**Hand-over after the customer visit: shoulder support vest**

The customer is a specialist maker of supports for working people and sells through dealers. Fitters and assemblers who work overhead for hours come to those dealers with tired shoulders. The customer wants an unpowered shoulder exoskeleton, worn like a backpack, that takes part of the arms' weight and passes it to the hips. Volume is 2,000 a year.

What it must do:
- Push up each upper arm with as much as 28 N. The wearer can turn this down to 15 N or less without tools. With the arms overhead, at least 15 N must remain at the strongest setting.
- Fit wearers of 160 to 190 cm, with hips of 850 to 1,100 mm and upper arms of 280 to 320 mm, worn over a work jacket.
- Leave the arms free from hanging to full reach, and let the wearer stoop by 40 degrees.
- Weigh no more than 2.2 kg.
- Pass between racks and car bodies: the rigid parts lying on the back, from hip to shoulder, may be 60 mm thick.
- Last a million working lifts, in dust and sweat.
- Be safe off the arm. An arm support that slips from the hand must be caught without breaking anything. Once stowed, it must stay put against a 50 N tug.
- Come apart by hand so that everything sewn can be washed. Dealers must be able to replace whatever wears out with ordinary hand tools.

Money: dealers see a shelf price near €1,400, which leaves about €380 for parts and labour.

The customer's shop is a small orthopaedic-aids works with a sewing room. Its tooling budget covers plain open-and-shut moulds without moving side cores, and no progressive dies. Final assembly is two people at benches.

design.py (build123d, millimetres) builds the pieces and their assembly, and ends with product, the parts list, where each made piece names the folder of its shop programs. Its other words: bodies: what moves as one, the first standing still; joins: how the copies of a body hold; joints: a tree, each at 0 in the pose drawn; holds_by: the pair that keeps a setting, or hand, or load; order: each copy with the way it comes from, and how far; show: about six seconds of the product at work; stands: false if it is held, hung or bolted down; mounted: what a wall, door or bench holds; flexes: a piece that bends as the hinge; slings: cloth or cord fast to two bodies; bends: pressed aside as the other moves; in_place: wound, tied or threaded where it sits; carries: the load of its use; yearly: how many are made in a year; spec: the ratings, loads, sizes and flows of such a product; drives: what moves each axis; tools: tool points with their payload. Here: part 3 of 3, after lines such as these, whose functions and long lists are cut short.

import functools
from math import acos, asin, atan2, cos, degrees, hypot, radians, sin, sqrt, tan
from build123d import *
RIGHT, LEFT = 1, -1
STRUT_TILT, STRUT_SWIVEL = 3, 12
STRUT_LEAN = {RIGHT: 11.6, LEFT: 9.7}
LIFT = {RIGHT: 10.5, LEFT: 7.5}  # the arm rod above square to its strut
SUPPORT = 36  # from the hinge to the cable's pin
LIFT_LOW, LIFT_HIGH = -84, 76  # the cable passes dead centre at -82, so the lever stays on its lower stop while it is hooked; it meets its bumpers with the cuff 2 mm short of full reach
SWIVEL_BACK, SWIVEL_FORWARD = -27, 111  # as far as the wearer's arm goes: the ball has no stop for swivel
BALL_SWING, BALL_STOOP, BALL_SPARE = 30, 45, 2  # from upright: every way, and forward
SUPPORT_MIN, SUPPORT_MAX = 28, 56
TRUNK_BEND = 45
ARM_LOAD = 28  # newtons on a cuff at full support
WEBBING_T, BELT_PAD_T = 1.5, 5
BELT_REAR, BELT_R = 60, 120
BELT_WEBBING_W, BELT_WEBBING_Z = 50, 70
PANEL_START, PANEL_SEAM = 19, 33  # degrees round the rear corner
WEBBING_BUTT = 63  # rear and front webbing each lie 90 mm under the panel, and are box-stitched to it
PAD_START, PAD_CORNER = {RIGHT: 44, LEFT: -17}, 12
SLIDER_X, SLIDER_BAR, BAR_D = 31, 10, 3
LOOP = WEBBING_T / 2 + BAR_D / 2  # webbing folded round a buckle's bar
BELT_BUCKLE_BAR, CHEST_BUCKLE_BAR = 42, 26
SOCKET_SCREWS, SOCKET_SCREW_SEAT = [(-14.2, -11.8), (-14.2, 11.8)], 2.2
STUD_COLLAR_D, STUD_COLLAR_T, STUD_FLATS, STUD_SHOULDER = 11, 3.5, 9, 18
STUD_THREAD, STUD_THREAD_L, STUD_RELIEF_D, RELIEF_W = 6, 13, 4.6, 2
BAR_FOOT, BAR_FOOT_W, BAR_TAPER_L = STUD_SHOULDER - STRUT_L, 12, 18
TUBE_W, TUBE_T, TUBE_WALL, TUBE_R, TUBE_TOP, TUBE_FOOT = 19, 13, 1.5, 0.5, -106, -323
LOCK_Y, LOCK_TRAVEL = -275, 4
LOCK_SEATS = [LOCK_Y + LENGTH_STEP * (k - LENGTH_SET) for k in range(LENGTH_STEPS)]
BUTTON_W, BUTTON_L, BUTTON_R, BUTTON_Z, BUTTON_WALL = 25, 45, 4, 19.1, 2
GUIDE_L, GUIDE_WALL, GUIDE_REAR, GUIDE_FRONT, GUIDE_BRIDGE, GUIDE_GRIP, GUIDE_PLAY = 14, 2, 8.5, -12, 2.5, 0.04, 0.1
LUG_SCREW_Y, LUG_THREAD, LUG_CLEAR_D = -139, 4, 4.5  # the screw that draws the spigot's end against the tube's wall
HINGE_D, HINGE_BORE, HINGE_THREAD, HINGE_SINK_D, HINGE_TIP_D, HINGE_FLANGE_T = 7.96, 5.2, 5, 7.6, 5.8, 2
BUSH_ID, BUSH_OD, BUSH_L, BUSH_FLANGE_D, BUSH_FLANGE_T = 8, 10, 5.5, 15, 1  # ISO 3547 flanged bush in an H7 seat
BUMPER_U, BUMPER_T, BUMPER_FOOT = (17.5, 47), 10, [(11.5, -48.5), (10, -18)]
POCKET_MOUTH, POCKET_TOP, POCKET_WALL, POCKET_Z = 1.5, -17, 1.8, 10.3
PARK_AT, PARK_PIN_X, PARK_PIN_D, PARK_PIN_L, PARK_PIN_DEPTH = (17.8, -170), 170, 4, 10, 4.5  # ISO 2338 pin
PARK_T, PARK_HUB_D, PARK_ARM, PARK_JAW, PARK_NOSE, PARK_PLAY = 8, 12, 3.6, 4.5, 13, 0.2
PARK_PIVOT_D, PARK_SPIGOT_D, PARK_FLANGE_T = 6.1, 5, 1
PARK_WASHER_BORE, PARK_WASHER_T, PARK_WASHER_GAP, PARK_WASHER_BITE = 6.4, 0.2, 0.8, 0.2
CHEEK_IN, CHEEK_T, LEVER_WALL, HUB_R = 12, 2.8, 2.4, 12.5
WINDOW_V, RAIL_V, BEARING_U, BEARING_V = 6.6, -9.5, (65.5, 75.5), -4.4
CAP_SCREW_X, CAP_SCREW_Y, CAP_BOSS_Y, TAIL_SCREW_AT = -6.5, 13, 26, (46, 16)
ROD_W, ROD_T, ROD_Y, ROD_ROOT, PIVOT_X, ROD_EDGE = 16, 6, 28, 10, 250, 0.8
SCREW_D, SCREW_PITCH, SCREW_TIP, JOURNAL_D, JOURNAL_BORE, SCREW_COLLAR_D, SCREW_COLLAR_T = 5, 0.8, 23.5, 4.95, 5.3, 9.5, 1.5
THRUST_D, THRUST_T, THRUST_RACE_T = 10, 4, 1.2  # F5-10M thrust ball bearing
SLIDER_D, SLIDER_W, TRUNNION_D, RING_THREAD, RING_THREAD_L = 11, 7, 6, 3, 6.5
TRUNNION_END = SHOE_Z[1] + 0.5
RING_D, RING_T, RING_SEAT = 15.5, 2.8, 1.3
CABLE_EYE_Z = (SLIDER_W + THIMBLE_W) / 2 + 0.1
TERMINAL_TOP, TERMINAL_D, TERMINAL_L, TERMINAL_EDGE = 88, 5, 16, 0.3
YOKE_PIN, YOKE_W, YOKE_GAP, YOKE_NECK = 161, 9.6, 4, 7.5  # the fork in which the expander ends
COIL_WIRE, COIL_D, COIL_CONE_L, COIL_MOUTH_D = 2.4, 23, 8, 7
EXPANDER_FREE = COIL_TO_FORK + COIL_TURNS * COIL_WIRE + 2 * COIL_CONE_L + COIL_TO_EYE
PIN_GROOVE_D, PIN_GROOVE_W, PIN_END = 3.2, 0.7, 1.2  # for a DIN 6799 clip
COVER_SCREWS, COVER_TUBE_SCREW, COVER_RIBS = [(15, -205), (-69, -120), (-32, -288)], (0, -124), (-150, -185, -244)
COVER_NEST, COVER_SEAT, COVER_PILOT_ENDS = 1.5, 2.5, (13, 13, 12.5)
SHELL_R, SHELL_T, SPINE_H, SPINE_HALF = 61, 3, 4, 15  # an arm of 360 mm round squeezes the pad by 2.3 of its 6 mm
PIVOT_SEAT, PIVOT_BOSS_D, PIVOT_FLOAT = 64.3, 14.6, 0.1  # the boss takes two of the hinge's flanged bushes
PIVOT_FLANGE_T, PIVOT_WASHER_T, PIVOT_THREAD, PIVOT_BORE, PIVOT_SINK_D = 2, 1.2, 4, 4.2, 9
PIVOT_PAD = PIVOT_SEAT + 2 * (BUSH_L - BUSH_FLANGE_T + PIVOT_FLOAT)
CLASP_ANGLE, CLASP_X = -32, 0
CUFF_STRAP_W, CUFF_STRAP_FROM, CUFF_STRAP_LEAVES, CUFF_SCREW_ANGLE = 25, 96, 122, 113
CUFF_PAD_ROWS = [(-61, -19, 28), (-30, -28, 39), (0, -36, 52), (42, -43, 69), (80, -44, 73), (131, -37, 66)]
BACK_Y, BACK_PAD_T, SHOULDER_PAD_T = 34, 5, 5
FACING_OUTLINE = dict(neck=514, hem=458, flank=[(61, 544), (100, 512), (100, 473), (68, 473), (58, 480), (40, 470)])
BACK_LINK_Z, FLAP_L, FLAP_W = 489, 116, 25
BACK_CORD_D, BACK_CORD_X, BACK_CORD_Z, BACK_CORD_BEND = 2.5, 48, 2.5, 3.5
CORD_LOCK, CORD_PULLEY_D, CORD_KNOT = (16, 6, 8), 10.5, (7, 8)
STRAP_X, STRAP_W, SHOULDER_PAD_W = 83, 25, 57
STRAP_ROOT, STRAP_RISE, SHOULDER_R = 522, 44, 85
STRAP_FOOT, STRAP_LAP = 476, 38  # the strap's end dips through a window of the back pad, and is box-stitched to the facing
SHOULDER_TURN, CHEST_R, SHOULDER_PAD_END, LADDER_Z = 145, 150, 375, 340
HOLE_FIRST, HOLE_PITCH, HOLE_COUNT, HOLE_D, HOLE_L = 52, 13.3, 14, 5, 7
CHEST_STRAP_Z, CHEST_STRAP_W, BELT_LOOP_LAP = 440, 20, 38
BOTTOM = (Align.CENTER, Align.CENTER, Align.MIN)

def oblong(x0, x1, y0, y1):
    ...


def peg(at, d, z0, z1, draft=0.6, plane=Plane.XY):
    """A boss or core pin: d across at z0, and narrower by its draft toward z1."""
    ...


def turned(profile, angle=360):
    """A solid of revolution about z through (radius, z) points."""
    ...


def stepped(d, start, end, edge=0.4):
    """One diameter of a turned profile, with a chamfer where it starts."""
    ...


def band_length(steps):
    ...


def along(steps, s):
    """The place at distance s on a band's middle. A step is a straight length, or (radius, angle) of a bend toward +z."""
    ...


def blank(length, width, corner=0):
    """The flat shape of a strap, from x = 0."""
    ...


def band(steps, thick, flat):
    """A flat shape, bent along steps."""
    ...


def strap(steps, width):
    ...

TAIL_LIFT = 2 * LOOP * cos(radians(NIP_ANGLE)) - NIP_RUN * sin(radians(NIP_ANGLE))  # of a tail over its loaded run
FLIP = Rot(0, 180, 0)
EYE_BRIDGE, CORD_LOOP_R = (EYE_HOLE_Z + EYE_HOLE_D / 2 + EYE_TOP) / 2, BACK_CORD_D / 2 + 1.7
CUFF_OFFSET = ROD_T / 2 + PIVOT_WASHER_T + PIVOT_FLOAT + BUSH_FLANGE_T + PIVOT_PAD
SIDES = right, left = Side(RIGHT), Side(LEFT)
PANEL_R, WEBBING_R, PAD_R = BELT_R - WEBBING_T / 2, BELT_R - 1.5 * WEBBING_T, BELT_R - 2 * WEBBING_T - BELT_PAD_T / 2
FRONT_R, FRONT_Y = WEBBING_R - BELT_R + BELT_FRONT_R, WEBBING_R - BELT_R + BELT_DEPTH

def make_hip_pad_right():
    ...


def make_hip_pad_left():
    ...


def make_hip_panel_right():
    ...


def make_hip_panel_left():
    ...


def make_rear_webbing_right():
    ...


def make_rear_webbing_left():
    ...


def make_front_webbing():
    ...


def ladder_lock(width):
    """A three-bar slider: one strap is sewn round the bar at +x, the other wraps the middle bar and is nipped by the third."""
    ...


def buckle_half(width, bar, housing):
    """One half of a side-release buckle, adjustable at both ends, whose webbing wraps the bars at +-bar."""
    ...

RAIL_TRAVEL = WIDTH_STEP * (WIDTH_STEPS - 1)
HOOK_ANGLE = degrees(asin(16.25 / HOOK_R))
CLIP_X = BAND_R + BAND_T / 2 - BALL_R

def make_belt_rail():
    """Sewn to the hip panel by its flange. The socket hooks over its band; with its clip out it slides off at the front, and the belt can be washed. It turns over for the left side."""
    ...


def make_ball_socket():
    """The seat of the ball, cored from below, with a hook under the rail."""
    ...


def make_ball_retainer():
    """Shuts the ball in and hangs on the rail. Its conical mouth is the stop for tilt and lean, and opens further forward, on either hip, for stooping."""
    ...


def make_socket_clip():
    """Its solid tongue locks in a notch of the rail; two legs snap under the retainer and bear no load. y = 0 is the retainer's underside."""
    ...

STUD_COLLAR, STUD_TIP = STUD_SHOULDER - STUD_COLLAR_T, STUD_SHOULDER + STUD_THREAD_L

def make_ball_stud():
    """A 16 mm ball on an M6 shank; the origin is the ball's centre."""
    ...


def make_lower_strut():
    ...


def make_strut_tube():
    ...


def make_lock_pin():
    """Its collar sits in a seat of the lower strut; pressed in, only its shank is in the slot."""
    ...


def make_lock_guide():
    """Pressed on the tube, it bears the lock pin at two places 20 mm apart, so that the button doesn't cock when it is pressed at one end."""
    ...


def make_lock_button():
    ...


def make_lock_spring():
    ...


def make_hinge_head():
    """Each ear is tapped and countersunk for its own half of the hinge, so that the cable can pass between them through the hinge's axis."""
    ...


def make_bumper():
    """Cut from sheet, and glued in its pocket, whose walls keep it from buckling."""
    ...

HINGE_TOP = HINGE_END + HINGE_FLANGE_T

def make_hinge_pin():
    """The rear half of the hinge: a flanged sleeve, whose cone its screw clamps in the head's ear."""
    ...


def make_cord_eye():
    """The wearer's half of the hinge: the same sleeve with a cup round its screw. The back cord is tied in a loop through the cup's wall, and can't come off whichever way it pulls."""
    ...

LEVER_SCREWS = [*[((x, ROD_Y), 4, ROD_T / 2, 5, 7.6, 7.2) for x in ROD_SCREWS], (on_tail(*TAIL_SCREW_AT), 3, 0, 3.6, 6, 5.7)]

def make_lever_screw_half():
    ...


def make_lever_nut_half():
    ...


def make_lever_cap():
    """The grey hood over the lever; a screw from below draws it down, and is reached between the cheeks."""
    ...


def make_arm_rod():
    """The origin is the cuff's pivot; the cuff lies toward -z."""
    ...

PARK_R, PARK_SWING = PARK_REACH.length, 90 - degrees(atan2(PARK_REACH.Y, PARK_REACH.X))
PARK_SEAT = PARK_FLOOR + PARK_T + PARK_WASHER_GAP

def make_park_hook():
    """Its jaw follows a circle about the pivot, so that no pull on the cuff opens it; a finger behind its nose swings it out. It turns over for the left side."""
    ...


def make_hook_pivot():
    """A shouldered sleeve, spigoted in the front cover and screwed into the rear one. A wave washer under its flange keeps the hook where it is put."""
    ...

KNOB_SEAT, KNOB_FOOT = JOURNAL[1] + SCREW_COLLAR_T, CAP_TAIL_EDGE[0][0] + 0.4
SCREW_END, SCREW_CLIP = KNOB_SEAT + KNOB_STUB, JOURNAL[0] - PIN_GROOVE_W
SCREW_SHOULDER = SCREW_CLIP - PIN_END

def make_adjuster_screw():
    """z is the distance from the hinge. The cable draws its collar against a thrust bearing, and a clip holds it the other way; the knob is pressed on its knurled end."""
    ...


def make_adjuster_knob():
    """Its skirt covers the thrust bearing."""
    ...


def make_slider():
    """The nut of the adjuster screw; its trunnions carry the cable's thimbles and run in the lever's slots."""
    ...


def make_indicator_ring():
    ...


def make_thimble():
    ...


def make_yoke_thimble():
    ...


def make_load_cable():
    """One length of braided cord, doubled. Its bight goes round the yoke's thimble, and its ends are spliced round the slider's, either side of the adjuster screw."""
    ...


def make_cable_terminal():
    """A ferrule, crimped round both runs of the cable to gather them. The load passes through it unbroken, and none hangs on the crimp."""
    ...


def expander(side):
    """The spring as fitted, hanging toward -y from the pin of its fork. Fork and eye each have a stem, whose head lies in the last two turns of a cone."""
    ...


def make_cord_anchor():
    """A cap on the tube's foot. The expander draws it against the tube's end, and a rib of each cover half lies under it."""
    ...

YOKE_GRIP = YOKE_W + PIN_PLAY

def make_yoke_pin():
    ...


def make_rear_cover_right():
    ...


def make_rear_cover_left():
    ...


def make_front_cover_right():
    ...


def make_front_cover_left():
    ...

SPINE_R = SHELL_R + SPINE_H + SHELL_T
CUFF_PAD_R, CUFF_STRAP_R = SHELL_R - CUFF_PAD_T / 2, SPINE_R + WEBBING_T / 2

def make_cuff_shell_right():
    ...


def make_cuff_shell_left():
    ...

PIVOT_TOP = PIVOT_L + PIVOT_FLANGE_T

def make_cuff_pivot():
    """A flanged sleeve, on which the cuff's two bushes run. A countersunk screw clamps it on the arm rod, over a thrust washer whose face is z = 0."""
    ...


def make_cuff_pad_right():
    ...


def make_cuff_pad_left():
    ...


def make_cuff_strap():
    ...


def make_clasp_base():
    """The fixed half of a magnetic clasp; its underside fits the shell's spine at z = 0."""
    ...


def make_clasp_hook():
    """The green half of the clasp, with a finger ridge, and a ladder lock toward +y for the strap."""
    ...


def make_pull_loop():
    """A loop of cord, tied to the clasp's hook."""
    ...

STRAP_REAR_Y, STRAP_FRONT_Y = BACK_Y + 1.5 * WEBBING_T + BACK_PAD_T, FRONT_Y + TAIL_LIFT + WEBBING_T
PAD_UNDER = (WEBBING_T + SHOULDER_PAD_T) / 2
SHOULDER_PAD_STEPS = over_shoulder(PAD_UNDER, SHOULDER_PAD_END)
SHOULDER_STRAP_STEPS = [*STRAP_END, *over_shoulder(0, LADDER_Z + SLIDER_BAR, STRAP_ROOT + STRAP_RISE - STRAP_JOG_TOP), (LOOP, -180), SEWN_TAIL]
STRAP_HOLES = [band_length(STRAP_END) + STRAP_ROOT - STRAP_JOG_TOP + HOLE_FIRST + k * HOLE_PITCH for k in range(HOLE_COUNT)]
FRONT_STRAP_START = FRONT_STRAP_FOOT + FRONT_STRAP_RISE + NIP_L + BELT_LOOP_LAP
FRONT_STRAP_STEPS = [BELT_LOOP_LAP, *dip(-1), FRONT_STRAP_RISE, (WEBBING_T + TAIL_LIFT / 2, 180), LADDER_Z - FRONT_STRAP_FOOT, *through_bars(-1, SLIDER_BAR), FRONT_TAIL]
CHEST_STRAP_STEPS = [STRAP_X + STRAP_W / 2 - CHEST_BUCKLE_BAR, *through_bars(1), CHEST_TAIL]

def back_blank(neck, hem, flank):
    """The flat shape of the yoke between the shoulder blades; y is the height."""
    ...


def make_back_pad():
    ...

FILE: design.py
def make_back_facing():
    """The cloth that bears the harness's load: the shoulder straps and the cord flap are stitched to it."""
    with BuildPart() as facing:
        extrude(back_blank(**FACING_OUTLINE), WEBBING_T, dir=(0, 0, 1))
    return facing.part


def make_cord_flap():
    return strap([FLAP_L], FLAP_W)


def make_cord_lock():
    with BuildPart() as lock:
        Box(CORD_LOCK[0], CORD_LOCK[2], CORD_LOCK[1])
        fillet(lock.edges().filter_by(Axis.Y), 2)
        with Locations((0, -CORD_LOCK[2] / 2, 0)):
            Box(7, 2, 4)
        Cylinder(BACK_CORD_D / 2, CORD_LOCK[0], rotation=(0, 90, 0), mode=Mode.SUBTRACT)
    return lock.part


def make_cord_pulley():
    with BuildPart() as block:
        Cylinder(CORD_PULLEY_D / 2, CORD_LOCK[2], rotation=(90, 0, 0))
        Cylinder(CORD_PULLEY_D / 2, BACK_CORD_D + 0.3, rotation=(90, 0, 0), mode=Mode.SUBTRACT)
        Cylinder(BACK_CORD_BEND - BACK_CORD_D / 2, CORD_LOCK[2], rotation=(90, 0, 0))
    return block.part


def back_cord(side):
    """The elastic cord from its pulley to the hinge, where a knot closes its loop through the cord eye."""
    length, (knot_d, knot_l) = (side.back_cord_to - side.back_cord_from).length, CORD_KNOT
    with BuildPart() as cord:
        Cylinder(BACK_CORD_D / 2 - 0.1, length, align=BOTTOM)
        add(peg((0, 0), knot_d, length - 2, length - 2 - knot_l, 0))
        with Locations(side.back_cord.inverse() * side.cord_loop):
            Torus(CORD_LOOP_R, BACK_CORD_D / 2 - 0.01)
    return cord.part


def make_back_cord_return():
    """The rest of a back cord: round its pulley, whose axis is y, and back through its lock."""
    with BuildPart() as cord:
        with BuildLine(Plane.XZ):
            CenterArc((0, 0), BACK_CORD_BEND, 90, 180)
            Line((0, -BACK_CORD_BEND), (2 * BACK_CORD_X + CORD_LOCK[0] / 2 + 2, -BACK_CORD_BEND))
        with BuildSketch(Plane.YZ):
            with Locations((0, BACK_CORD_BEND)):
                Circle(BACK_CORD_D / 2 - 0.02)
        sweep()
    return cord.part


def shoulder_pad_blank():
    return blank(band_length(SHOULDER_PAD_STEPS), SHOULDER_PAD_W, PAD_CORNER)


def make_shoulder_pad():
    return band(SHOULDER_PAD_STEPS, SHOULDER_PAD_T, shoulder_pad_blank())


def make_shoulder_strap():
    with BuildPart() as perforated:
        add(strap(SHOULDER_STRAP_STEPS, STRAP_W))
        with BuildSketch(*[Plane(along(SHOULDER_STRAP_STEPS, s)) for s in STRAP_HOLES]):
            SlotOverall(HOLE_L, HOLE_D)
        extrude(amount=WEBBING_T, both=True, mode=Mode.SUBTRACT)
    return perforated.part


def make_front_strap():
    return strap(FRONT_STRAP_STEPS, STRAP_W)


def make_chest_strap():
    return strap(CHEST_STRAP_STEPS, CHEST_STRAP_W)


# ---------------------------------------------------------------- Standard parts

def screw(d, length, head, key, key_depth, point=0.0):
    """A screw whose head has the given (radius, z) outline, from the shank outward."""
    top, tip = max(z for _, z in head), (d / 2 - 0.12 * d, 0.12 * d) if not point else (0.3, point)
    with BuildPart() as part:
        add(turned([(0, -length), (tip[0], -length), (d / 2, tip[1] - length), *head, (0, top)]))
        with BuildSketch(Plane.XY.offset(top)):
            if point:
                Rectangle(key, 0.8)
                Rectangle(0.8, key)
            else:
                RegularPolygon(key / 2, 6, major_radius=False)
        extrude(amount=-key_depth, mode=Mode.SUBTRACT)
    return part.part


def tapping_screw(length):
    return screw(2.9, length, [(1.45, 0), (2.75, 0), (2.75, 1.4), (1.8, 2.4)], 3, 1.3, point=2.3)


def cap_screw(d, length, head_d, key):
    return screw(d, length, [(d / 2, 0), (head_d / 2, 0), (head_d / 2, 0.9 * d), (head_d / 2 - 0.1 * d, d)], key, 0.55 * d)


def button_screw(d, length, key):
    return screw(d, length, [(d / 2, 0), (0.95 * d, 0), (0.95 * d, 0.08 * d), (0.86 * d, 0.22 * d), (0.4 * d, 0.55 * d)], key, 0.33 * d)


def countersunk_screw():
    return screw(4, 20, [(2, -2.48), (4.48, 0)], 2.5, 1.8)


def dowel_pin(d, length):
    return turned([(0, 0), *stepped(d, 0, length / 2)[:2], *stepped(d, length, length / 2)[1::-1], (0, length)])


def lock_nut(d, flats, hexagon, height):
    with BuildPart() as part:
        with BuildSketch():
            RegularPolygon(flats / 2, 6, major_radius=False)
        extrude(amount=hexagon)
        add(turned([(0, hexagon), (0.47 * flats, hexagon), (0.4 * flats, height), (0, height)]))
        Cylinder(d / 2, 2 * height, mode=Mode.SUBTRACT)
    return part.part


def e_clip():
    with BuildPart() as part:
        with BuildSketch():
            Circle(3.5)
            Circle(PIN_GROOVE_D / 2, mode=Mode.SUBTRACT)
            Rectangle(4, 2.8, align=(Align.MIN, Align.CENTER), mode=Mode.SUBTRACT)
        extrude(amount=0.6)
    return part.part

def plain_nut(d, flats, height):
    with BuildPart() as part:
        with BuildSketch():
            RegularPolygon(flats / 2, 6, major_radius=False)
            Circle(d / 2, mode=Mode.SUBTRACT)
        extrude(amount=height)
    return part.part


def washer(bore, outside, thick):
    return turned(oblong(bore / 2, outside / 2, 0, thick))


def make_hook_washer():
    """One wave, crown downward: its rims lie under the pivot's flange, which is z = 0."""
    rise = PARK_WASHER_GAP + PARK_WASHER_BITE - PARK_WASHER_T
    radius = (PARK_HUB_D ** 2 / 4 + rise ** 2) / (2 * rise)
    with BuildPart() as wave:
        with BuildSketch(Plane.XZ):
            with Locations((0, radius - rise)):
                Circle(radius + PARK_WASHER_T)
                Circle(radius, mode=Mode.SUBTRACT)
        extrude(amount=PARK_HUB_D, both=True)
        add(turned(oblong(PARK_WASHER_BORE / 2, PARK_HUB_D / 2, -2 * PARK_WASHER_GAP, PARK_WASHER_GAP)), mode=Mode.INTERSECT)
    return wave.part


def thrust_bearing():
    """The ball cage and shaft race; z = 0 is the far face of the housing race."""
    cage, race = THRUST_RACE_T, THRUST_T - THRUST_RACE_T
    return turned([(SCREW_D / 2 + 0.3, cage), (THRUST_D / 2 - 0.3, cage), (THRUST_D / 2 - 0.3, race), (THRUST_D / 2, race), (THRUST_D / 2, THRUST_T), (SCREW_D / 2, THRUST_T), (SCREW_D / 2, race), (SCREW_D / 2 + 0.3, race)])


def flanged_bush():
    return turned([(BUSH_ID / 2, 0), (BUSH_FLANGE_D / 2, 0), (BUSH_FLANGE_D / 2, BUSH_FLANGE_T), (BUSH_OD / 2, BUSH_FLANGE_T), (BUSH_OD / 2, BUSH_L), (BUSH_ID / 2, BUSH_L)])


BOTH_FACES = (Location(), FLIP)


def upright(x, y, z):
    """The frame of a strap that starts upward, with the wearer's front as its z."""
    return Plane((x, y, z), x_dir=(0, 0, 1), z_dir=(0, 1, 0)).location


def level(hand, x, y, z, facing=1):
    """The frame of a strap that starts toward the wearer's middle."""
    return Plane((x, y, z), x_dir=(-hand, 0, 0), z_dir=(0, facing, 0)).location


def clasp(side):
    return side.on_cuff(CLASP_ANGLE, SPINE_R, CLASP_X) * Rot(0, 0, 90 - 90 * side.hand)


def pin_seats(side):
    """Where the clevis pins of anchor and fork bear: on the face away from the wearer."""
    return [frame * BOTH_FACES[side.hand == LEFT] * Pos(0, 0, YOKE_W / 2) for frame in (side.anchor, side.yoke)]


def clip_seats(side):
    return [seat * Pos(0, 0, -YOKE_GRIP - PIN_GROOVE_W) for seat in pin_seats(side)]


def screw_clip_seat(side):
    return side.screw * Pos(0, 0, SCREW_CLIP + 0.05) * Rot(0, 0, 180)


def each(piece, place):
    """A copy on each side, right first; place gives one location or several."""
    return [at * piece for side in SIDES for at in (lambda p: p if isinstance(p, list) else [p])(place(side))]


if __name__ == "__main__":
    short_screw, ring_screw = tapping_screw(13), button_screw(3, 6, 2)
    rear_face = Rot(90, 0, 0)
    belt_buckle, chest_buckle = level(LEFT, 0, FRONT_Y + LOOP, BELT_WEBBING_Z), level(LEFT, 0, STRAP_FRONT_Y + WEBBING_T + LOOP, CHEST_STRAP_Z)
    assembly = Compound(children=[
        right.round_belt(0, PAD_R) * Pos(PAD_START[RIGHT] - BELT_REAR, 0, 0) * make_hip_pad_right(),  # Hip pad right-1
        left.round_belt(0, PAD_R) * Pos(PAD_START[LEFT] - BELT_REAR, 0, 0) * make_hip_pad_left(),  # Hip pad left-1
        right.round_belt(PANEL_START, PANEL_R) * make_hip_panel_right(),  # Hip panel right-1
        left.round_belt(PANEL_START, PANEL_R) * make_hip_panel_left(),  # Hip panel left-1
        right.round_belt(WEBBING_BUTT, WEBBING_R, BELT_WEBBING_Z) * FLIP * make_rear_webbing_right(),  # Rear webbing right-1
        left.round_belt(WEBBING_BUTT, WEBBING_R, BELT_WEBBING_Z) * Rot(0, 0, 180) * make_rear_webbing_left(),  # Rear webbing left-1
        Pos(SLIDER_X, BELT_R - WEBBING_R - LOOP, BELT_WEBBING_Z) * rear_face * ladder_lock(BELT_WEBBING_W),  # Belt slider-1
        *each(make_front_webbing(), lambda s: s.round_belt(WEBBING_BUTT, WEBBING_R, BELT_WEBBING_Z) * Rot(90 + 90 * s.hand, 0, 0)),  # Front webbing
        belt_buckle * buckle_half(BELT_WEBBING_W, BELT_BUCKLE_BAR, True),  # Belt buckle housing-1
        belt_buckle * buckle_half(BELT_WEBBING_W, BELT_BUCKLE_BAR, False),  # Belt buckle tongue-1
        *each(make_belt_rail(), lambda s: s.rail),  # Belt rail
        Pos(0, BACK_Y + WEBBING_T + BACK_PAD_T, 0) * rear_face * make_back_pad(),  # Back pad-1
        Pos(0, BACK_Y + WEBBING_T, 0) * rear_face * make_back_facing(),  # Back facing-1
        Pos(-FLAP_L / 2, BACK_Y - WEBBING_T / 2, BACK_LINK_Z) * rear_face * make_cord_flap(),  # Cord flap-1
        *each(make_cord_lock(), lambda s: s.pulley * Pos(2 * BACK_CORD_X, 0, -BACK_CORD_BEND)),  # Cord lock
        *each(make_cord_pulley(), lambda s: s.pulley),  # Cord pulley
        *each(make_back_cord_return(), lambda s: s.pulley),  # Back cord return
        right.back_cord * back_cord(right),  # Back cord right-1
        left.back_cord * back_cord(left),  # Back cord left-1
        *each(make_shoulder_pad(), lambda s: upright(s.hand * STRAP_X, STRAP_REAR_Y + PAD_UNDER, STRAP_ROOT)),  # Shoulder pad
        *each(make_shoulder_strap(), lambda s: upright(s.hand * STRAP_X, STRAP_REAR_Y - BACK_PAD_T, STRAP_FOOT)),  # Shoulder strap
        *each(ladder_lock(STRAP_W), lambda s: upright(s.hand * STRAP_X, STRAP_FRONT_Y + LOOP, LADDER_Z)),  # Ladder lock
        *each(make_front_strap(), lambda s: upright(s.hand * STRAP_X, FRONT_Y - WEBBING_T + 2 * LOOP - TAIL_LIFT, FRONT_STRAP_START) * Rot(0, 0, 180)),  # Front strap
        *each(make_chest_strap(), lambda s: level(s.hand, s.hand * (STRAP_X + STRAP_W / 2), STRAP_FRONT_Y + WEBBING_T, CHEST_STRAP_Z)),  # Chest strap
        chest_buckle * buckle_half(CHEST_STRAP_W, CHEST_BUCKLE_BAR, True),  # Chest buckle housing-1
        chest_buckle * buckle_half(CHEST_STRAP_W, CHEST_BUCKLE_BAR, False),  # Chest buckle tongue-1
        *each(make_ball_socket(), lambda s: s.socket),  # Ball socket
        *each(make_ball_retainer(), lambda s: s.socket),  # Ball retainer
        *each(short_screw, lambda s: [s.socket * Pos(*at, SOCKET_SCREW_SEAT) for at in SOCKET_SCREWS]),  # Socket screw
        *each(make_socket_clip(), lambda s: s.socket * Pos(CLIP_X, 0, 0) * Plane.YZ.location),  # Socket clip
        *each(make_ball_stud(), lambda s: s.stud),  # Ball stud
        *each(make_lower_strut(), lambda s: s.rear),  # Lower strut
        *each(make_strut_tube(), lambda s: s.rear),  # Strut tube
        *each(make_lock_guide(), lambda s: s.lock),  # Lock guide
        *each(make_lock_pin(), lambda s: s.lock),  # Lock pin
        *each(make_lock_spring(), lambda s: s.lock * Pos(0, 0, GUIDE_REAR)),  # Lock spring
        *each(make_lock_button(), lambda s: s.lock),  # Lock button
        *each(make_cord_anchor(), lambda s: s.strut),  # Cord anchor
        *each(make_hinge_head(), lambda s: s.strut),  # Hinge head
        *each(make_bumper(), lambda s: [s.strut * Pos(0, 0, z) for z in (POCKET_Z, -POCKET_Z - BUMPER_T)]),  # Bumper
        *each(make_hinge_pin(), lambda s: s.rear),  # Hinge pin
        *each(make_cord_eye(), lambda s: s.rear * FLIP),  # Cord eye
        *each(button_screw(HINGE_THREAD, 14, 3), lambda s: [s.rear * face * Pos(0, 0, HINGE_TOP) for face in BOTH_FACES]),  # Hinge screw
        *each(flanged_bush(), lambda s: [s.lever * face * Pos(0, 0, CHEEK_IN + BUSH_L) * FLIP for face in BOTH_FACES]),  # Hinge bush
        *each(make_lever_screw_half(), lambda s: s.lever),  # Lever screw half
        *each(make_lever_nut_half(), lambda s: s.lever),  # Lever nut half
        *each(make_arm_rod(), lambda s: s.rod),  # Arm rod
        *each(cap_screw(4, 16, 7, 3), lambda s: [s.lever * Pos(*at, seat) for at, _, _, seat, *_ in LEVER_SCREWS[:2]]),  # Rod screw
        *each(lock_nut(4, 7, 3.2, 5), lambda s: [s.lever * Pos(*at, -seat) * FLIP for at, _, _, seat, *_ in LEVER_SCREWS[:2]]),  # Rod nut
        *each(cap_screw(3, 12, 5.5, 2.5), lambda s: s.lever * Pos(*LEVER_SCREWS[2][0], LEVER_SCREWS[2][3])),  # Tail screw
        *each(lock_nut(3, 5.5, 2.4, 4), lambda s: s.lever * Pos(*LEVER_SCREWS[2][0], -LEVER_SCREWS[2][3]) * FLIP),  # Tail nut
        *each(dowel_pin(PARK_PIN_D, PARK_PIN_L), lambda s: s.rod * Pos(PARK_PIN_X - PIVOT_X, 0, PARK_PIN_DEPTH - ROD_T / 2) * FLIP),  # Park pin
        *each(make_lever_cap(), lambda s: s.lever),  # Lever cap
        *each(tapping_screw(25), lambda s: s.lever * Pos(CAP_SCREW_X, CAP_SCREW_Y + 0.08, 0) * Rot(90, 0, 0)),  # Cap screw
        *each(make_adjuster_screw(), lambda s: s.screw),  # Adjuster screw
        *each(washer(JOURNAL_BORE - 0.1, THRUST_D, THRUST_RACE_T), lambda s: s.screw * Pos(0, 0, BEARING_U[1])),  # Thrust race
        *each(thrust_bearing(), lambda s: s.screw * Pos(0, 0, BEARING_U[1])),  # Thrust bearing
        *each(e_clip(), screw_clip_seat),  # Screw clip
        *each(make_adjuster_knob(), lambda s: s.screw * Pos(0, 0, KNOB_FOOT)),  # Adjuster knob
        *each(make_slider(), lambda s: s.slider),  # Slider
        *each(make_indicator_ring(), lambda s: [s.slider * face * Pos(0, 0, TRUNNION_END) for face in BOTH_FACES]),  # Indicator ring
        *each(ring_screw, lambda s: [s.slider * face * Pos(0, 0, TRUNNION_END + RING_SEAT) for face in BOTH_FACES]),  # Ring screw
        *each(make_thimble(), lambda s: [s.cable * Pos(0, 0, z * CABLE_EYE_Z) for z in (1, -1)]),  # Thimble
        *each(make_load_cable(), lambda s: s.cable),  # Load cable
        *each(make_cable_terminal(), lambda s: s.cable * Pos(0, -TERMINAL_TOP - TERMINAL_L, 0) * Rot(-90, 0, 0)),  # Cable terminal
        *each(make_yoke_thimble(), lambda s: s.yoke),  # Yoke thimble
        *each(make_yoke_pin(), pin_seats),  # Yoke pin
        *each(e_clip(), clip_seats),  # Pin clip
        right.yoke * expander(right),  # Expander right-1
        left.yoke * expander(left),  # Expander left-1
        *each(button_screw(LUG_THREAD, 10, 2.5), lambda s: s.strut * Pos(-TUBE_W / 2, LUG_SCREW_Y, 0) * Rot(0, -90, 0)),  # Lug screw
        right.strut * make_rear_cover_right(),  # Rear cover right-1
        right.strut * make_front_cover_right(),  # Front cover right-1
        left.strut * make_rear_cover_left(),  # Rear cover left-1
        left.strut * make_front_cover_left(),  # Front cover left-1
        *each(short_screw, lambda s: [s.strut * Pos(*at, 0) * BOTH_FACES[s.hand == RIGHT] * Pos(0, 0, COVER_NEST + COVER_SEAT) for at in COVER_SCREWS]),  # Cover screw
        *each(tapping_screw(22), lambda s: s.rear * Pos(*COVER_TUBE_SCREW, 0) * FLIP * Pos(0, 0, TUBE_T / 2 + COVER_SEAT)),  # Tube screw
        *each(make_park_hook(), lambda s: s.hook),  # Park hook
        *each(make_hook_pivot(), lambda s: s.park),  # Hook pivot
        *each(make_hook_washer(), lambda s: s.park * Pos(0, 0, PARK_SEAT)),  # Hook washer
        *each(tapping_screw(22), lambda s: s.park * Pos(0, 0, PARK_SEAT + PARK_FLANGE_T)),  # Hook screw
        *each(washer(PIVOT_THREAD + 0.3, BUSH_FLANGE_D, PIVOT_WASHER_T), lambda s: s.rod * FLIP * Pos(0, 0, ROD_T / 2)),  # Pivot washer
        *each(make_cuff_pivot(), lambda s: s.rod * FLIP * Pos(0, 0, ROD_T / 2 + PIVOT_WASHER_T)),  # Cuff pivot
        *each(countersunk_screw(), lambda s: s.rod * FLIP * Pos(0, 0, ROD_T / 2 + PIVOT_WASHER_T + PIVOT_TOP)),  # Pivot screw
        *each(flanged_bush(), lambda s: [s.on_cuff(0, PIVOT_PAD + BUSH_FLANGE_T) * FLIP, s.on_cuff(0, PIVOT_SEAT - BUSH_FLANGE_T)]),  # Cuff bush
        right.shell * make_cuff_shell_right(),  # Cuff shell right-1
        left.shell * make_cuff_shell_left(),  # Cuff shell left-1
        right.round_cuff(CUFF_PAD_ROWS[0][0], CUFF_PAD_R) * make_cuff_pad_right(),  # Cuff pad right-1
        left.round_cuff(CUFF_PAD_ROWS[0][0], CUFF_PAD_R) * make_cuff_pad_left(),  # Cuff pad left-1
        *each(make_cuff_strap(), lambda s: s.round_cuff(CUFF_STRAP_FROM, CUFF_STRAP_R)),  # Cuff strap
        *each(washer(3.2, 9, 0.8), lambda s: s.on_cuff(CUFF_SCREW_ANGLE, SPINE_R + WEBBING_T)),  # Strap washer
        *each(button_screw(3, 8, 2), lambda s: s.on_cuff(CUFF_SCREW_ANGLE, SPINE_R + WEBBING_T + 0.8)),  # Strap screw
        *each(plain_nut(3, 5.5, 2.4), lambda s: s.on_cuff(CUFF_SCREW_ANGLE, SPINE_R - SHELL_T - 0.08) * FLIP),  # Strap nut
        *each(make_clasp_base(), clasp),  # Clasp base
        *each(make_clasp_hook(), clasp),  # Clasp hook
        *each(ring_screw, lambda s: clasp(s) * Pos(0, 0, -SHELL_T - 0.06) * FLIP),  # Clasp screw
        *each(make_pull_loop(), lambda s: clasp(s) * Rot(0, 0, 90 - 90 * s.hand) * Pos(18.1, 0, 5.5)),  # Pull loop
    ])


# ---------------------------------------------------------------- Product

GREY, DARK, BLACK, CLOTH = "#9aa4ab plastic", "#4a5358 plastic", "#22272a plastic", "#2c3236 fabric"
EXPANDER = (f"extension spring {COIL_WIRE:g} x {COIL_D:g}, {EXPANDER_FREE:g} mm free from pin to pin, 1.51 N/mm, initial tension 25 N, "
            "EN 10270-1 DH wire, black zinc flake, coned ends with swivel fork and bushed swivel eye")
BACK_CORD = "elastic cord 2.5 mm, 8 N at 30 % and 12.5 N at 75 %"


def made(material, finish, **more):
    return {"material": material, "finish": finish, **more}


def bought(name, material=None, finish=None, grams=None, **more):
    return {key: value for key, value in dict(bought=name, material=material, finish=finish, grams=grams, **more).items() if value is not None}


def thread(male, d, pitch, start, end):
    return {"male": male, "d": d, "pitch": pitch, "from": list(start), "to": list(end)}


PIECES = {
    **{name: made("fabric", CLOTH) for name in ("Hip pad right", "Hip pad left")},  # knitted spacer fabric
    **{name: made("foam", CLOTH) for name in ("Back pad", "Cuff pad right", "Cuff pad left")},  # faced with jersey
    "Shoulder pad": made("foam", "#434b51 fabric"),
    **{name: made("fabric", "#a3abaf fabric") for name in ("Hip panel right", "Hip panel left", "Back facing", "Shoulder strap")},
    **{name: made("fabric", CLOTH) for name in ("Rear webbing right", "Rear webbing left", "Front webbing", "Front strap", "Chest strap", "Cord flap", "Cuff strap")},
    "Belt rail": made("PA6", GREY),
    "Ball socket": made("acetal (POM)", "#343b3f plastic"),
    "Ball retainer": made("acetal (POM)", "#343b3f plastic"),
    "Socket clip": made("acetal (POM)", BLACK, flexible=True),  # only its two legs bend
    "Ball stud": made("alloy steel 42CrMo4", "blackened steel", threads=[thread(True, STUD_THREAD, 1, (0, 0, STUD_SHOULDER + RELIEF_W), (0, 0, STUD_TIP))]),
    "Lower strut": made("aluminium 6061-T6", "#3a4146 anodised aluminium", threads=[thread(False, STUD_THREAD, 1, (0, BAR_FOOT, 0), (0, BAR_FOOT + STUD_THREAD_L + 2, 0))]),
    "Strut tube": made("aluminium 6063-T6", "#2c3236 anodised aluminium"),
    "Lock pin": made("stainless steel 303", "stainless steel"),
    "Lock guide": made("acetal (POM)", BLACK),
    "Lock spring": made("stainless steel 304", "stainless steel"),
    "Lock button": made("PC-ABS", "#3d474c plastic"),
    "Cord anchor": made("PA6-GF30", BLACK),
    "Hinge head": made("aluminium A380", "#4a5358 paint"),
    "Bumper": made("foam", "#3d474c rubber"),  # cellular polyurethane of 650 kg/m3, as for jounce bumpers: 3.1 MPa at half its height
    "Hinge pin": made("stainless steel 303", "stainless steel"),
    "Cord eye": made("stainless steel 303", "stainless steel"),
    "Lever screw half": made("PA6-GF30", BLACK),
    "Lever nut half": made("PA6-GF30", BLACK),
    "Lever cap": made("PC-ABS", GREY),
    "Arm rod": made("aluminium 6061-T6", "#444c52 anodised aluminium"),
    "Adjuster screw": made("stainless steel 303", "stainless steel", threads=[thread(True, SCREW_D, SCREW_PITCH, (0, 0, SCREW_TIP), (0, 0, SCREW_SHOULDER - RELIEF_W))]),
    "Adjuster knob": made("acetal (POM)", DARK),
    "Slider": made("brass C360", "brass", threads=[thread(False, SCREW_D, SCREW_PITCH, (-SLIDER_D / 2, 0, 0), (SLIDER_D / 2, 0, 0))]),
    "Indicator ring": made("acetal (POM)", "#9fd36a plastic"),
    **{name: made("acetal (POM)", BLACK) for name in ("Thimble", "Yoke thimble")},
    "Cable terminal": made("aluminium 5052-H32", "aluminium"),
    **{name: made("stainless steel 303", "stainless steel") for name in ("Yoke pin", "Hook pivot", "Cuff pivot")},
    "Park hook": made("PA6-GF30", BLACK),
    **{f"{face} cover {side.name}": made("PC-ABS", GREY) for face in ("Rear", "Front") for side in SIDES},
    **{f"Cuff shell {side.name}": made("PA6-GF30", "#7f8b93 plastic") for side in SIDES},
}
for name, piece in PIECES.items():
    piece["folder"] = name.lower().replace(" ", "_")
PIECES |= {
    "Belt slider": bought("three-bar slider for 50 mm webbing", "acetal (POM)", DARK, 6),
    "Ladder lock": bought("ladder lock for 25 mm webbing", "acetal (POM)", BLACK, 4),
    "Belt buckle housing": bought("dual-adjust side-release buckle for 50 mm webbing", "acetal (POM)", BLACK, 18),
    "Belt buckle tongue": bought("dual-adjust side-release buckle for 50 mm webbing", "acetal (POM)", BLACK, 13),
    "Chest buckle housing": bought("dual-adjust side-release buckle for 20 mm webbing", "acetal (POM)", BLACK, 4),
    "Chest buckle tongue": bought("dual-adjust side-release buckle for 20 mm webbing", "acetal (POM)", BLACK, 3),
    "Cord lock": bought("sew-on cord lock for 2.5 mm cord, a sprung clip", "acetal (POM)", BLACK, 1),
    "Cord pulley": bought("sew-on cord pulley for 2.5 mm cord", "acetal (POM)", BLACK, 1),
    **{f"Back cord {name}": bought(BACK_CORD, "rubber NR", "black rubber", 0.8) for name in ("right", "left", "return")},
    "Load cable": bought("braided UHMWPE cord 2 mm, doubled, with an eye spliced in each end, 3 kN", "fabric", "#4a5358 fabric", 1),
    **{f"Expander {side.name}": bought(EXPANDER, "spring steel", "blackened steel", 77) for side in SIDES},
    **{name: bought("polymer flanged bush 8 x 10 x 5.5, ISO 3547", "PA6", BLACK, 0.4) for name in ("Hinge bush", "Cuff bush")},
    "Pivot washer": bought("wide washer 4.3 x 15 x 1.2", "stainless steel 304", "stainless steel", 1.5),
    "Thrust race": bought("thrust ball bearing F5-10M, 5 x 10 x 4", "stainless steel 420", "stainless steel", 0.4),
    "Thrust bearing": bought("thrust ball bearing F5-10M, 5 x 10 x 4", "stainless steel 420", "stainless steel", 0.8),
    "Clasp base": bought("magnetic clasp with ladder lock for 25 mm strap and M3 brass insert", "PA6-GF30", BLACK, 7, threads=[thread(False, 3, 0.5, (0, 0, 0), (0, 0, 3.6))]),
    "Clasp hook": bought("magnetic clasp with ladder lock for 25 mm strap and M3 brass insert", "PA6-GF30", "#a4d233 plastic", 6),
    "Pull loop": bought("pull cord 3 mm", "fabric", CLOTH, 0.5),
    "Socket screw": bought("TAPPING 2.9x13"),
    "Cover screw": bought("TAPPING 2.9x13"),
    "Tube screw": bought("TAPPING 2.9x22"),
    "Hook screw": bought("TAPPING 2.9x22"),
    "Hook washer": bought("light wave spring washer 6.4 x 12 x 0.2, 1.4 high when free, 12 N at 0.8", "stainless spring steel 301", "stainless steel", 0.1, flexible=True),
    "Park pin": bought("ISO2338 4x10", finish="stainless steel"),
    "Cap screw": bought("TAPPING 2.9x25"),
    "Rod screw": bought("ISO4762 M4x16"),
    "Rod nut": bought("ISO10511 M4"),
    "Tail screw": bought("ISO4762 M3x12"),
    "Tail nut": bought("ISO10511 M3"),
    "Ring screw": bought("ISO7380 M3x6", finish="blackened steel"),
    "Clasp screw": bought("ISO7380 M3x6"),
    "Hinge screw": bought("ISO7380 M5x14", finish="stainless steel"),
    "Lug screw": bought("ISO7380 M4x10"),
    "Pivot screw": bought("ISO10642 M4x20", finish="blackened steel"),
    "Pin clip": bought("DIN6799 3.2"),
    "Screw clip": bought("DIN6799 3.2"),
    "Strap screw": bought("ISO7380 M3x8", finish="blackened steel"),
    "Strap nut": bought("ISO4032 M3"),
    "Strap washer": bought("wide washer 3.2 x 9 x 0.8", "stainless steel 304", "stainless steel", 0.4),
}


def spot(frame, x=0, y=0, z=0):
    return list((frame * Pos(x, y, z)).position)


def way(frame, x=0, y=0, z=0):
    return list(((frame * Pos(x, y, z)).position - frame.position).normalized())


def put(copies, frame=None, x=0, y=0, z=0, travel=30, **more):
    step = {"put": copies if isinstance(copies, list) else [copies], **more}
    return {**step, "from": way(frame, x, y, z), "travel": travel} if frame is not None else step


def threaded(copy):
    return {"put": [copy], "in_place": "threaded"}


WORLD = Location()

def side_product(side):
    """Bodies, joins, joints and steps of assembly of one side."""
    hand, own = side.hand, side.name
    k = SIDES.index(side)
    one = lambda name: f"{name}-{k + 1}"
    some = lambda name, count=2: [f"{name}-{count * k + i + 1}" for i in range(count)]
    sided = lambda name: f"{name} {own}-1"
    of = lambda name: f"{own} {name}"
    (screw_bush, nut_bush), (anchor_pin, yoke_pin), (anchor_clip, yoke_clip) = some("Hinge bush"), some("Yoke pin"), some("Pin clip")
    bodies = {
        "socket": [one("Ball socket"), one("Ball retainer"), *some("Socket screw")],
        "clip": [one("Socket clip")],
        "lower strut": [one("Ball stud"), one("Lower strut")],
        "upper strut": [*map(one, ("Strut tube", "Lock guide", "Lock spring", "Cord anchor", "Lug screw", "Hinge head", "Hinge pin", "Cord eye", "Tube screw")),
                        anchor_pin, anchor_clip, *some("Hinge screw"), *some("Bumper"), sided("Rear cover"), sided("Front cover"), *some("Cover screw", 3), *map(one, ("Hook pivot", "Hook washer", "Hook screw"))],
        "park hook": [one("Park hook")],
        "button": [one("Lock pin"), one("Lock button")],
        "lever": [*map(one, ("Lever screw half", "Lever nut half", "Arm rod", "Tail screw", "Tail nut", "Thrust race", "Lever cap", "Cap screw", "Park pin", "Pivot washer", "Cuff pivot", "Pivot screw")),
                  *some("Hinge bush"), *some("Rod screw"), *some("Rod nut")],
        "adjuster": [*map(one, ("Adjuster screw", "Adjuster knob", "Thrust bearing", "Screw clip"))],
        "slider": [one("Slider"), *some("Indicator ring"), *some("Ring screw")],
        "cable": [*map(one, ("Load cable", "Cable terminal", "Yoke thimble")), *some("Thimble"), yoke_pin, yoke_clip, sided("Expander")],
        "cuff": [sided("Cuff shell"), sided("Cuff pad"), *some("Cuff bush"), *map(one, ("Cuff strap", "Strap washer", "Strap screw", "Strap nut", "Clasp base", "Clasp hook", "Clasp screw", "Pull loop"))],
    }
    half = "housing" if hand == RIGHT else "tongue"
    joins = [
        *([webbing, sided(layer), "sew"] for webbing in (sided("Rear webbing"), one("Front webbing")) for layer in ("Hip panel", "Hip pad")),
        [one("Belt rail"), sided("Hip panel"), "sew"],
        [one("Shoulder strap"), one("Ladder lock"), "sew"], [one("Shoulder strap"), one("Shoulder pad"), "sew"], *([one("Shoulder strap"), layer, "sew"] for layer in ("Back facing-1", "Back pad-1")),
        [one("Chest strap"), one("Shoulder strap"), "sew"], *([one(name), "Cord flap-1", "sew"] for name in ("Cord lock", "Cord pulley")), [one("Cord lock"), one("Back cord return"), "clamp"],
        # Tied, not sewn, but for the right rear webbing: each of the other straps is wound round a bar of its buckle and nipped by the next, or looped round the belt, and can be reset
        [sided("Rear webbing"), "Belt slider-1", "sew" if hand == RIGHT else "tie"], [one("Front webbing"), f"Belt buckle {half}-1", "tie"], [one("Front strap"), one("Front webbing"), "tie"],
        [one("Front strap"), one("Ladder lock"), "tie"], [one("Chest strap"), f"Chest buckle {half}-1", "tie"], [one("Cuff strap"), one("Clasp hook"), "tie"],
        [anchor_clip, anchor_pin, "snap"], [yoke_clip, yoke_pin, "snap"], [one("Screw clip"), one("Adjuster screw"), "snap"],
        [one("Lock guide"), one("Strut tube"), "press"], [one("Lock pin"), one("Lock button"), "press"],
        # Thread-locking adhesive
        [one("Ball stud"), one("Lower strut"), "glue"], [one("Pivot screw"), one("Arm rod"), "glue"], [one("Lug screw"), one("Hinge head"), "glue"], [one("Strap screw"), one("Strap nut"), "glue"],
        *([screw, one(piece), "glue"] for kind, piece in (("Hinge screw", "Hinge head"), ("Ring screw", "Slider")) for screw in some(kind)),
        [screw_bush, one("Lever screw half"), "press"], [nut_bush, one("Lever nut half"), "press"],
        *([bush, sided("Cuff shell"), "press"] for bush in some("Cuff bush")), [one("Park pin"), one("Arm rod"), "press"],
        *([bumper, one("Hinge head"), "glue"] for bumper in some("Bumper")),
        [one("Adjuster knob"), one("Adjuster screw"), "press"], [one("Cable terminal"), one("Load cable"), "crimp"],
        *([one("Load cable"), ring, "tie"] for ring in (*some("Thimble"), one("Yoke thimble"))), [one("Pull loop"), one("Clasp hook"), "tie"],
        [sided("Cuff pad"), sided("Cuff shell"), "glue"],  # by self-adhesive hook tape
    ]

    def joint(name, kind, on, moves, frame, axis, span=None, **more):
        ranged = {"range": span} if span else {}
        return {"name": of(name), "type": kind, "on": on if on == "belt" else of(on), "moves": of(moves), "at": spot(frame), "axis": way(frame, *axis), **ranged, **more}

    reach, turns = [LOCK_SEATS[0] - LOCK_Y, LOCK_SEATS[-1] - LOCK_Y], 360 / SCREW_PITCH
    lift = [LIFT_LOW - LIFT[hand], LIFT_HIGH - LIFT[hand]]
    hip = {"tilt": [STRUT_TILT - BALL_SWING, STRUT_TILT + BALL_STOOP], "lean": sorted(hand * (a - STRUT_LEAN[hand]) for a in (-BALL_SWING, BALL_SWING)),
           "turn": sorted(hand * (a - STRUT_SWIVEL) for a in (SWIVEL_BACK, SWIVEL_FORWARD))}
    # Worn upright, a strut soon meets the wearer's back or the other lever, and its back cord holds it in. It tilts forward as the wearer stoops,
    # which takes the harness and the other strut along; the rest of the ball's range is free only with the back cord let out of its lock
    stoop = {"harness": TRUNK_BEND, f"{SIDES[1 - k].name} hip.tilt": TRUNK_BEND}
    steady = {of(name): 0 for name in ("hip width", "hip.tilt", "hip.lean", "hip.turn", "length")}  # the strut stands still while its lever moves
    joints = [
        joint("hip width", "hinge", "belt", "socket", side.corner, (0, 0, hand), [0, RAIL_TRAVEL], after={of("clip"): 9}, holds_by=[one("Socket clip"), one("Belt rail")]),
        joint("clip", "slide", "socket", "clip", side.socket * Pos(CLIP_X, 0, 0), (0, 0, 1), [0, 12], comes_out=True, holds_by=[one("Socket clip"), one("Ball retainer")]),
        joint("hip", "ball", "socket", "lower strut", side.stud, (0, 0, 1), hip, after=stoop, holds_by="hand"),
        joint("length", "slide", "lower strut", "upper strut", side.lock, (0, 1, 0), reach, after={of("button"): LOCK_TRAVEL}, holds_by=[one("Lock pin"), one("Lower strut")]),
        joint("button", "slide", "upper strut", "button", side.lock, (0, 0, -1), [0, LOCK_TRAVEL]),
        joint("lift", "hinge", "upper strut", "lever", side.strut, (0, 0, 1), lift, after={**steady, of("adjuster"): 0}, holds_by="hand"),
        joint("park hook", "hinge", "upper strut", "park hook", side.hook, (0, 0, -1), [0, PARK_SWING], after={**steady, of("adjuster"): 0, of("lift"): lift[0]}, holds_by=[one("Hook washer"), one("Park hook")]),
        joint("adjuster", "hinge", "lever", "adjuster", side.screw * Pos(0, 0, sum(BEARING_U) / 2), (0, 0, -1), [turns * (SUPPORT_MIN - SUPPORT), turns * (SUPPORT_MAX - SUPPORT)],
              after={**steady, of("lift"): 0}, holds_by=[one("Adjuster screw"), one("Slider")]),
        joint("support", "slide", "lever", "slider", side.slider, (1, 0, 0), [SUPPORT_MIN - SUPPORT, SUPPORT_MAX - SUPPORT]),
        joint("cable eye", "hinge", "slider", "cable", side.slider, (0, 0, 1)),
        # The cuff turns freely: the hinge isn't at the shoulder, so a hanging arm stands some 70 degrees across the rod
        joint("cuff", "hinge", "lever", "cuff", side.lever * Pos(PIVOT_X, ROD_Y, -hand * (CUFF_OFFSET - (PIVOT_SEAT + PIVOT_PAD) / 2)), (0, 0, 1), holds_by="hand"),
    ]
    stops = [{"joint": of(name), "at": at, "between": pair} for name, at, pair in (
        ("lift", lift[0], [one("Lever screw half"), one("Hinge head")]), ("lift", lift[1], [one("Lever screw half"), some("Bumper")[0]]),
        ("park hook", 0, [one("Park hook"), sided("Front cover")]), ("park hook", PARK_SWING, [one("Park hook"), one("Park pin")]),
        ("hip width", 0, [one("Ball retainer"), one("Belt rail")]),
        *(("length", at, [one("Lock pin"), one("Lower strut")]) for at in reach),
        *(("support", at - SUPPORT, [one("Slider"), one("Lever screw half")]) for at in (SUPPORT_MIN, SUPPORT_MAX)),
        ("button", 0, [one("Lock pin"), one("Lower strut")]), ("button", LOCK_TRAVEL, [one("Lock button"), one("Lock guide")]))]
    loops = [{"between": [of("cable"), of("upper strut")], "type": "slot", "at": spot(side.anchor), "axis": way(side.strut, z=1), "along": way(side.cable, y=1)}]
    couples = [{"follows": of("support"), "drive": of("adjuster"), "ratio": 1 / turns, "between": [one("Slider"), one("Adjuster screw")]}]
    springs = [
        {"copy": sided("Expander"), "from": [of("cable"), spot(side.yoke)], "to": [of("upper strut"), spot(side.anchor)]},
        {"copy": one("Lock spring"), "from": [of("upper strut"), spot(side.lock, z=GUIDE_REAR)], "to": [of("button"), spot(side.lock, z=BUTTON_Z - BUTTON_WALL)]},
        {"copy": sided("Back cord"), "from": ["harness", list(side.back_cord_from)], "to": [of("upper strut"), list(side.back_cord_to)]},
    ]
    lever, rear, strut, rod = side.lever, side.rear, side.strut, side.rod
    strap_seat = side.on_cuff(CUFF_SCREW_ANGLE, 0)
    group = lambda name, *steps: {"group": of(name), "steps": list(steps)}
    built = lambda name: "@" + of(name)
    order = [
        group("ball", put(one("Ball retainer")), put(one("Ball stud"), side.stud, z=-1, travel=45), put(one("Lower strut"), side.stud, z=1, travel=20),
              put(one("Ball socket"), WORLD, z=-1, travel=45), put(some("Socket screw"), WORLD, z=1, travel=15)),
        group("adjuster", put(one("Adjuster screw")), put([one("Thrust bearing"), one("Thrust race")], side.tail, x=-1, travel=60), put(one("Screw clip"), screw_clip_seat(side), x=-1, travel=8),
              put(one("Slider"), side.tail, x=-1), *(put(name, lever, z=z, travel=20) for name, z in zip(some("Thimble"), (1, -1))),
              put([one("Cable terminal"), one("Yoke thimble")], side.cable, y=-1), threaded(one("Load cable"))),
        group("screw half", put(one("Lever screw half")), put(screw_bush, lever, z=1, travel=10)),
        group("rod", put(one("Arm rod")), put(one("Park pin"), rod, z=-1, travel=8)),
        group("cuff", put(sided("Cuff shell")), *(put(name, rod, z=z, travel=8) for name, z in zip(some("Cuff bush"), (1, -1))),
              put(one("Clasp base"), clasp(side), z=1), put(one("Clasp screw"), clasp(side), z=-1, travel=10), put(one("Cuff strap"), side.cuff, x=1, travel=90),
              put(one("Strap washer"), strap_seat, z=1), put(one("Strap nut"), strap_seat, z=-1, travel=10), put(one("Strap screw"), strap_seat, z=1), put(one("Clasp hook"), clasp(side), z=1), {"put": [one("Pull loop")], "in_place": "tied"}),
        group("lever", put(one("Lever nut half")), put(nut_bush, lever, z=-1, travel=10),
              put(built("adjuster"), lever, z=1), put(built("rod"), lever, z=1), put(built("screw half"), lever, z=1),
              put([*some("Rod nut"), one("Tail nut")], lever, z=-1), put([*some("Rod screw"), one("Tail screw")], lever, z=1),
              put(one("Lever cap"), lever, y=1, travel=50), put(one("Cap screw"), lever, y=-1, travel=45), put(one("Adjuster knob"), side.tail, x=1, travel=15),
              *(put(name, lever, z=z, travel=12) for kind in ("Indicator ring", "Ring screw") for name, z in zip(some(kind), (1, -1)))),
        group("strut", put(one("Strut tube")), put(one("Lock guide"), strut, y=-1, travel=60), put(one("Cord anchor"), strut, y=-1, travel=40), put(built("ball"), strut, y=-1, travel=130),
              put(one("Lock pin"), rear, z=-1, travel=35), put(one("Lock spring"), rear, z=1), put(one("Lock button"), rear, z=1), put(one("Hinge head"), strut, y=1, travel=50),
              put(one("Lug screw"), strut, x=-1, travel=14), put(some("Bumper"), strut, x=-1, travel=25),
              put(sided("Expander"), strut, x=-1, travel=40), put(anchor_pin, rear, z=1), put(anchor_clip, clip_seats(side)[0], x=-1, travel=8),
              put(built("lever"), strut, x=-1, y=1, travel=60),
              put(one("Hinge pin"), rear, z=1, travel=12), put(one("Cord eye"), rear, z=-1, travel=12), *(put(name, rear, z=z, travel=16) for name, z in zip(some("Hinge screw"), (1, -1))),
              # With the lever raised and the support at its most, the expander's yoke is drawn over the cable's thimble with 30 N
              put(yoke_pin, rear, z=1), put(yoke_clip, clip_seats(side)[1], x=-1, travel=8),
              put(sided("Rear cover"), rear, z=1), put(sided("Front cover"), rear, z=-1), put([*some("Cover screw", 3), one("Tube screw")], rear, z=-1),
              *(put(one(name), side.park, z=1, travel=25) for name in ("Park hook", "Hook washer", "Hook pivot", "Hook screw")),
              put(one("Pivot washer"), rod, z=-1, travel=8), put(built("cuff"), rod, z=-1), put(one("Cuff pivot"), rod, z=-1, travel=16), put(one("Pivot screw"), rod, z=-1, travel=24),
              put(sided("Cuff pad"), side.cuff, x=1, travel=130)),
        put(built("strut"), WORLD, x=hand, turn={"at": spot(side.corner), "axis": [0, 0, hand], "angle": RAIL_TRAVEL + 2 * HOOK_ANGLE + 3}),
        put(one("Socket clip"), WORLD, z=1, travel=15),
    ]
    return dict(bodies={of(name): copies for name, copies in bodies.items()}, joins=joins, joints=joints, stops=stops, loops=loops, couples=couples, springs=springs, order=order)


def arms(seconds, lift, swivel=0, spread=0, tilt=0, cuff=0, bow=0, hook=0):
    move = {"harness": bow}
    for side in SIDES:
        values = {"lift": max(lift, LIFT_LOW - LIFT[side.hand]), "hip.turn": side.hand * swivel, "hip.lean": -side.hand * spread, "hip.tilt": tilt + bow, "cuff": cuff, "park hook": hook,
                  "hip width": 0, "length": 0, "adjuster": 0}
        move |= {f"{side.name} {name}": value for name, value in values.items()}
    return {"move": move, "seconds": seconds}


R, L = side_product(right), side_product(left)
PARKED = LIFT_LOW - LIFT[RIGHT]
HARNESS = [*(f"{name}-1" for name in ("Back pad", "Back facing", "Cord flap", "Chest buckle housing", "Chest buckle tongue", "Back cord right", "Back cord left")),
           *(f"{name}-{k}" for name in ("Cord lock", "Cord pulley", "Back cord return", "Shoulder pad", "Shoulder strap", "Ladder lock", "Front strap", "Chest strap") for k in (1, 2))]

product = {
    "name": "Passive shoulder exoskeleton",
    "yearly": 2000,
    "pieces": PIECES,
    "bodies": {"belt": [], "harness": HARNESS, **R["bodies"], **L["bodies"]},
    "joins": [*R["joins"], *L["joins"], ["Back facing-1", "Back pad-1", "sew"], ["Cord flap-1", "Back facing-1", "sew"]],
    "joints": [*R["joints"], *L["joints"], {"name": "harness", "type": "hinge", "on": "belt", "moves": "harness", "at": [STRAP_X, STRAP_FRONT_Y, BELT_WEBBING_Z + BELT_WEBBING_W / 2],
                                            "axis": [-1, 0, 0], "range": [0, TRUNK_BEND], "flexes": "Front strap-1", "holds_by": "hand"}],
    "slings": [["Front strap-2", "belt", "harness"]],
    # In a deep stoop the strut presses the belt's soft upper edge aside
    "bends": [[f"{layer} {side.name}-1", f"Lower strut-{k}"] for k, side in enumerate(SIDES, 1) for layer in ("Hip pad", "Hip panel")],
    **{key: R[key] + L[key] for key in ("stops", "loops", "couples", "springs")},
    "order": [
        put("Belt slider-1"), threaded("Rear webbing right-1"), threaded("Rear webbing left-1"),
        *(put(f"Hip pad {side.name}-1", WORLD, z=1, travel=130) for side in SIDES),
        {"group": "buckle", "steps": [put(["Belt buckle housing-1", "Belt buckle tongue-1"]), threaded("Front webbing-1"), threaded("Front webbing-2")]}, put("@buckle", WORLD, z=1, travel=80),
        *(step for k, side in enumerate(SIDES, 1) for step in (put(f"Hip panel {side.name}-1", side.socket, x=1, travel=60), put(f"Belt rail-{k}", side.socket, x=1))),
        *R["order"], *L["order"],
        {"group": "harness", "steps": [
            put("Back pad-1"), put("Back facing-1", WORLD, y=-1), put("Cord flap-1", WORLD, y=-1), put(["Cord lock-1", "Cord lock-2", "Cord pulley-1", "Cord pulley-2"], WORLD, y=-1),
            put(["Ladder lock-1", "Ladder lock-2"], WORLD, y=1), threaded("Shoulder strap-1"), threaded("Shoulder strap-2"),
            *(put(f"Shoulder pad-{k}", WORLD, x=side.hand, travel=80) for k, side in enumerate(SIDES, 1)),
            put(["Chest buckle housing-1", "Chest buckle tongue-1"], WORLD, y=1), threaded("Chest strap-1"), threaded("Chest strap-2")]},
        put("@harness", WORLD, y=1, travel=60), threaded("Front strap-1"), threaded("Front strap-2"),
        *({"put": [f"Back cord {side.name}-1", f"Back cord return-{k}"], "in_place": "threaded"} for k, side in enumerate(SIDES, 1)),
    ],
    "show": [arms(1.1, -46, swivel=38, spread=-3, tilt=-17, cuff=-65), arms(1.1, -10, swivel=48, spread=11, tilt=-6, cuff=-8, bow=12),
             arms(0.9, 20, swivel=54, spread=12, tilt=-5, cuff=20), arms(0.4, 9, swivel=50, spread=11, tilt=-4, cuff=7), arms(0.4, 20, swivel=54, spread=12, tilt=-5, cuff=20),
             arms(0.8, 0), arms(0.9, PARKED), arms(0.5, PARKED, hook=PARK_SWING), arms(0.5, PARKED), arms(0.9, 0)],
    # No motors, wiring or supply: the wearer moves each axis, and the expanders carry the arms
    "drives": [],
    "tools": [{"on": f"Cuff shell {side.name}-1", "at": spot(side.cuff), "payload_kg": ARM_LOAD / 10} for side in SIDES],
    "stands": False,
    "mounted": ["Hip pad right-1", "Hip pad left-1"],  # strapped round the wearer's hips
    "carries": [{"on": [f"Cuff shell {side.name}-1"], "newtons": ARM_LOAD} for side in SIDES],
    "spec": {"grams": 1950},
}
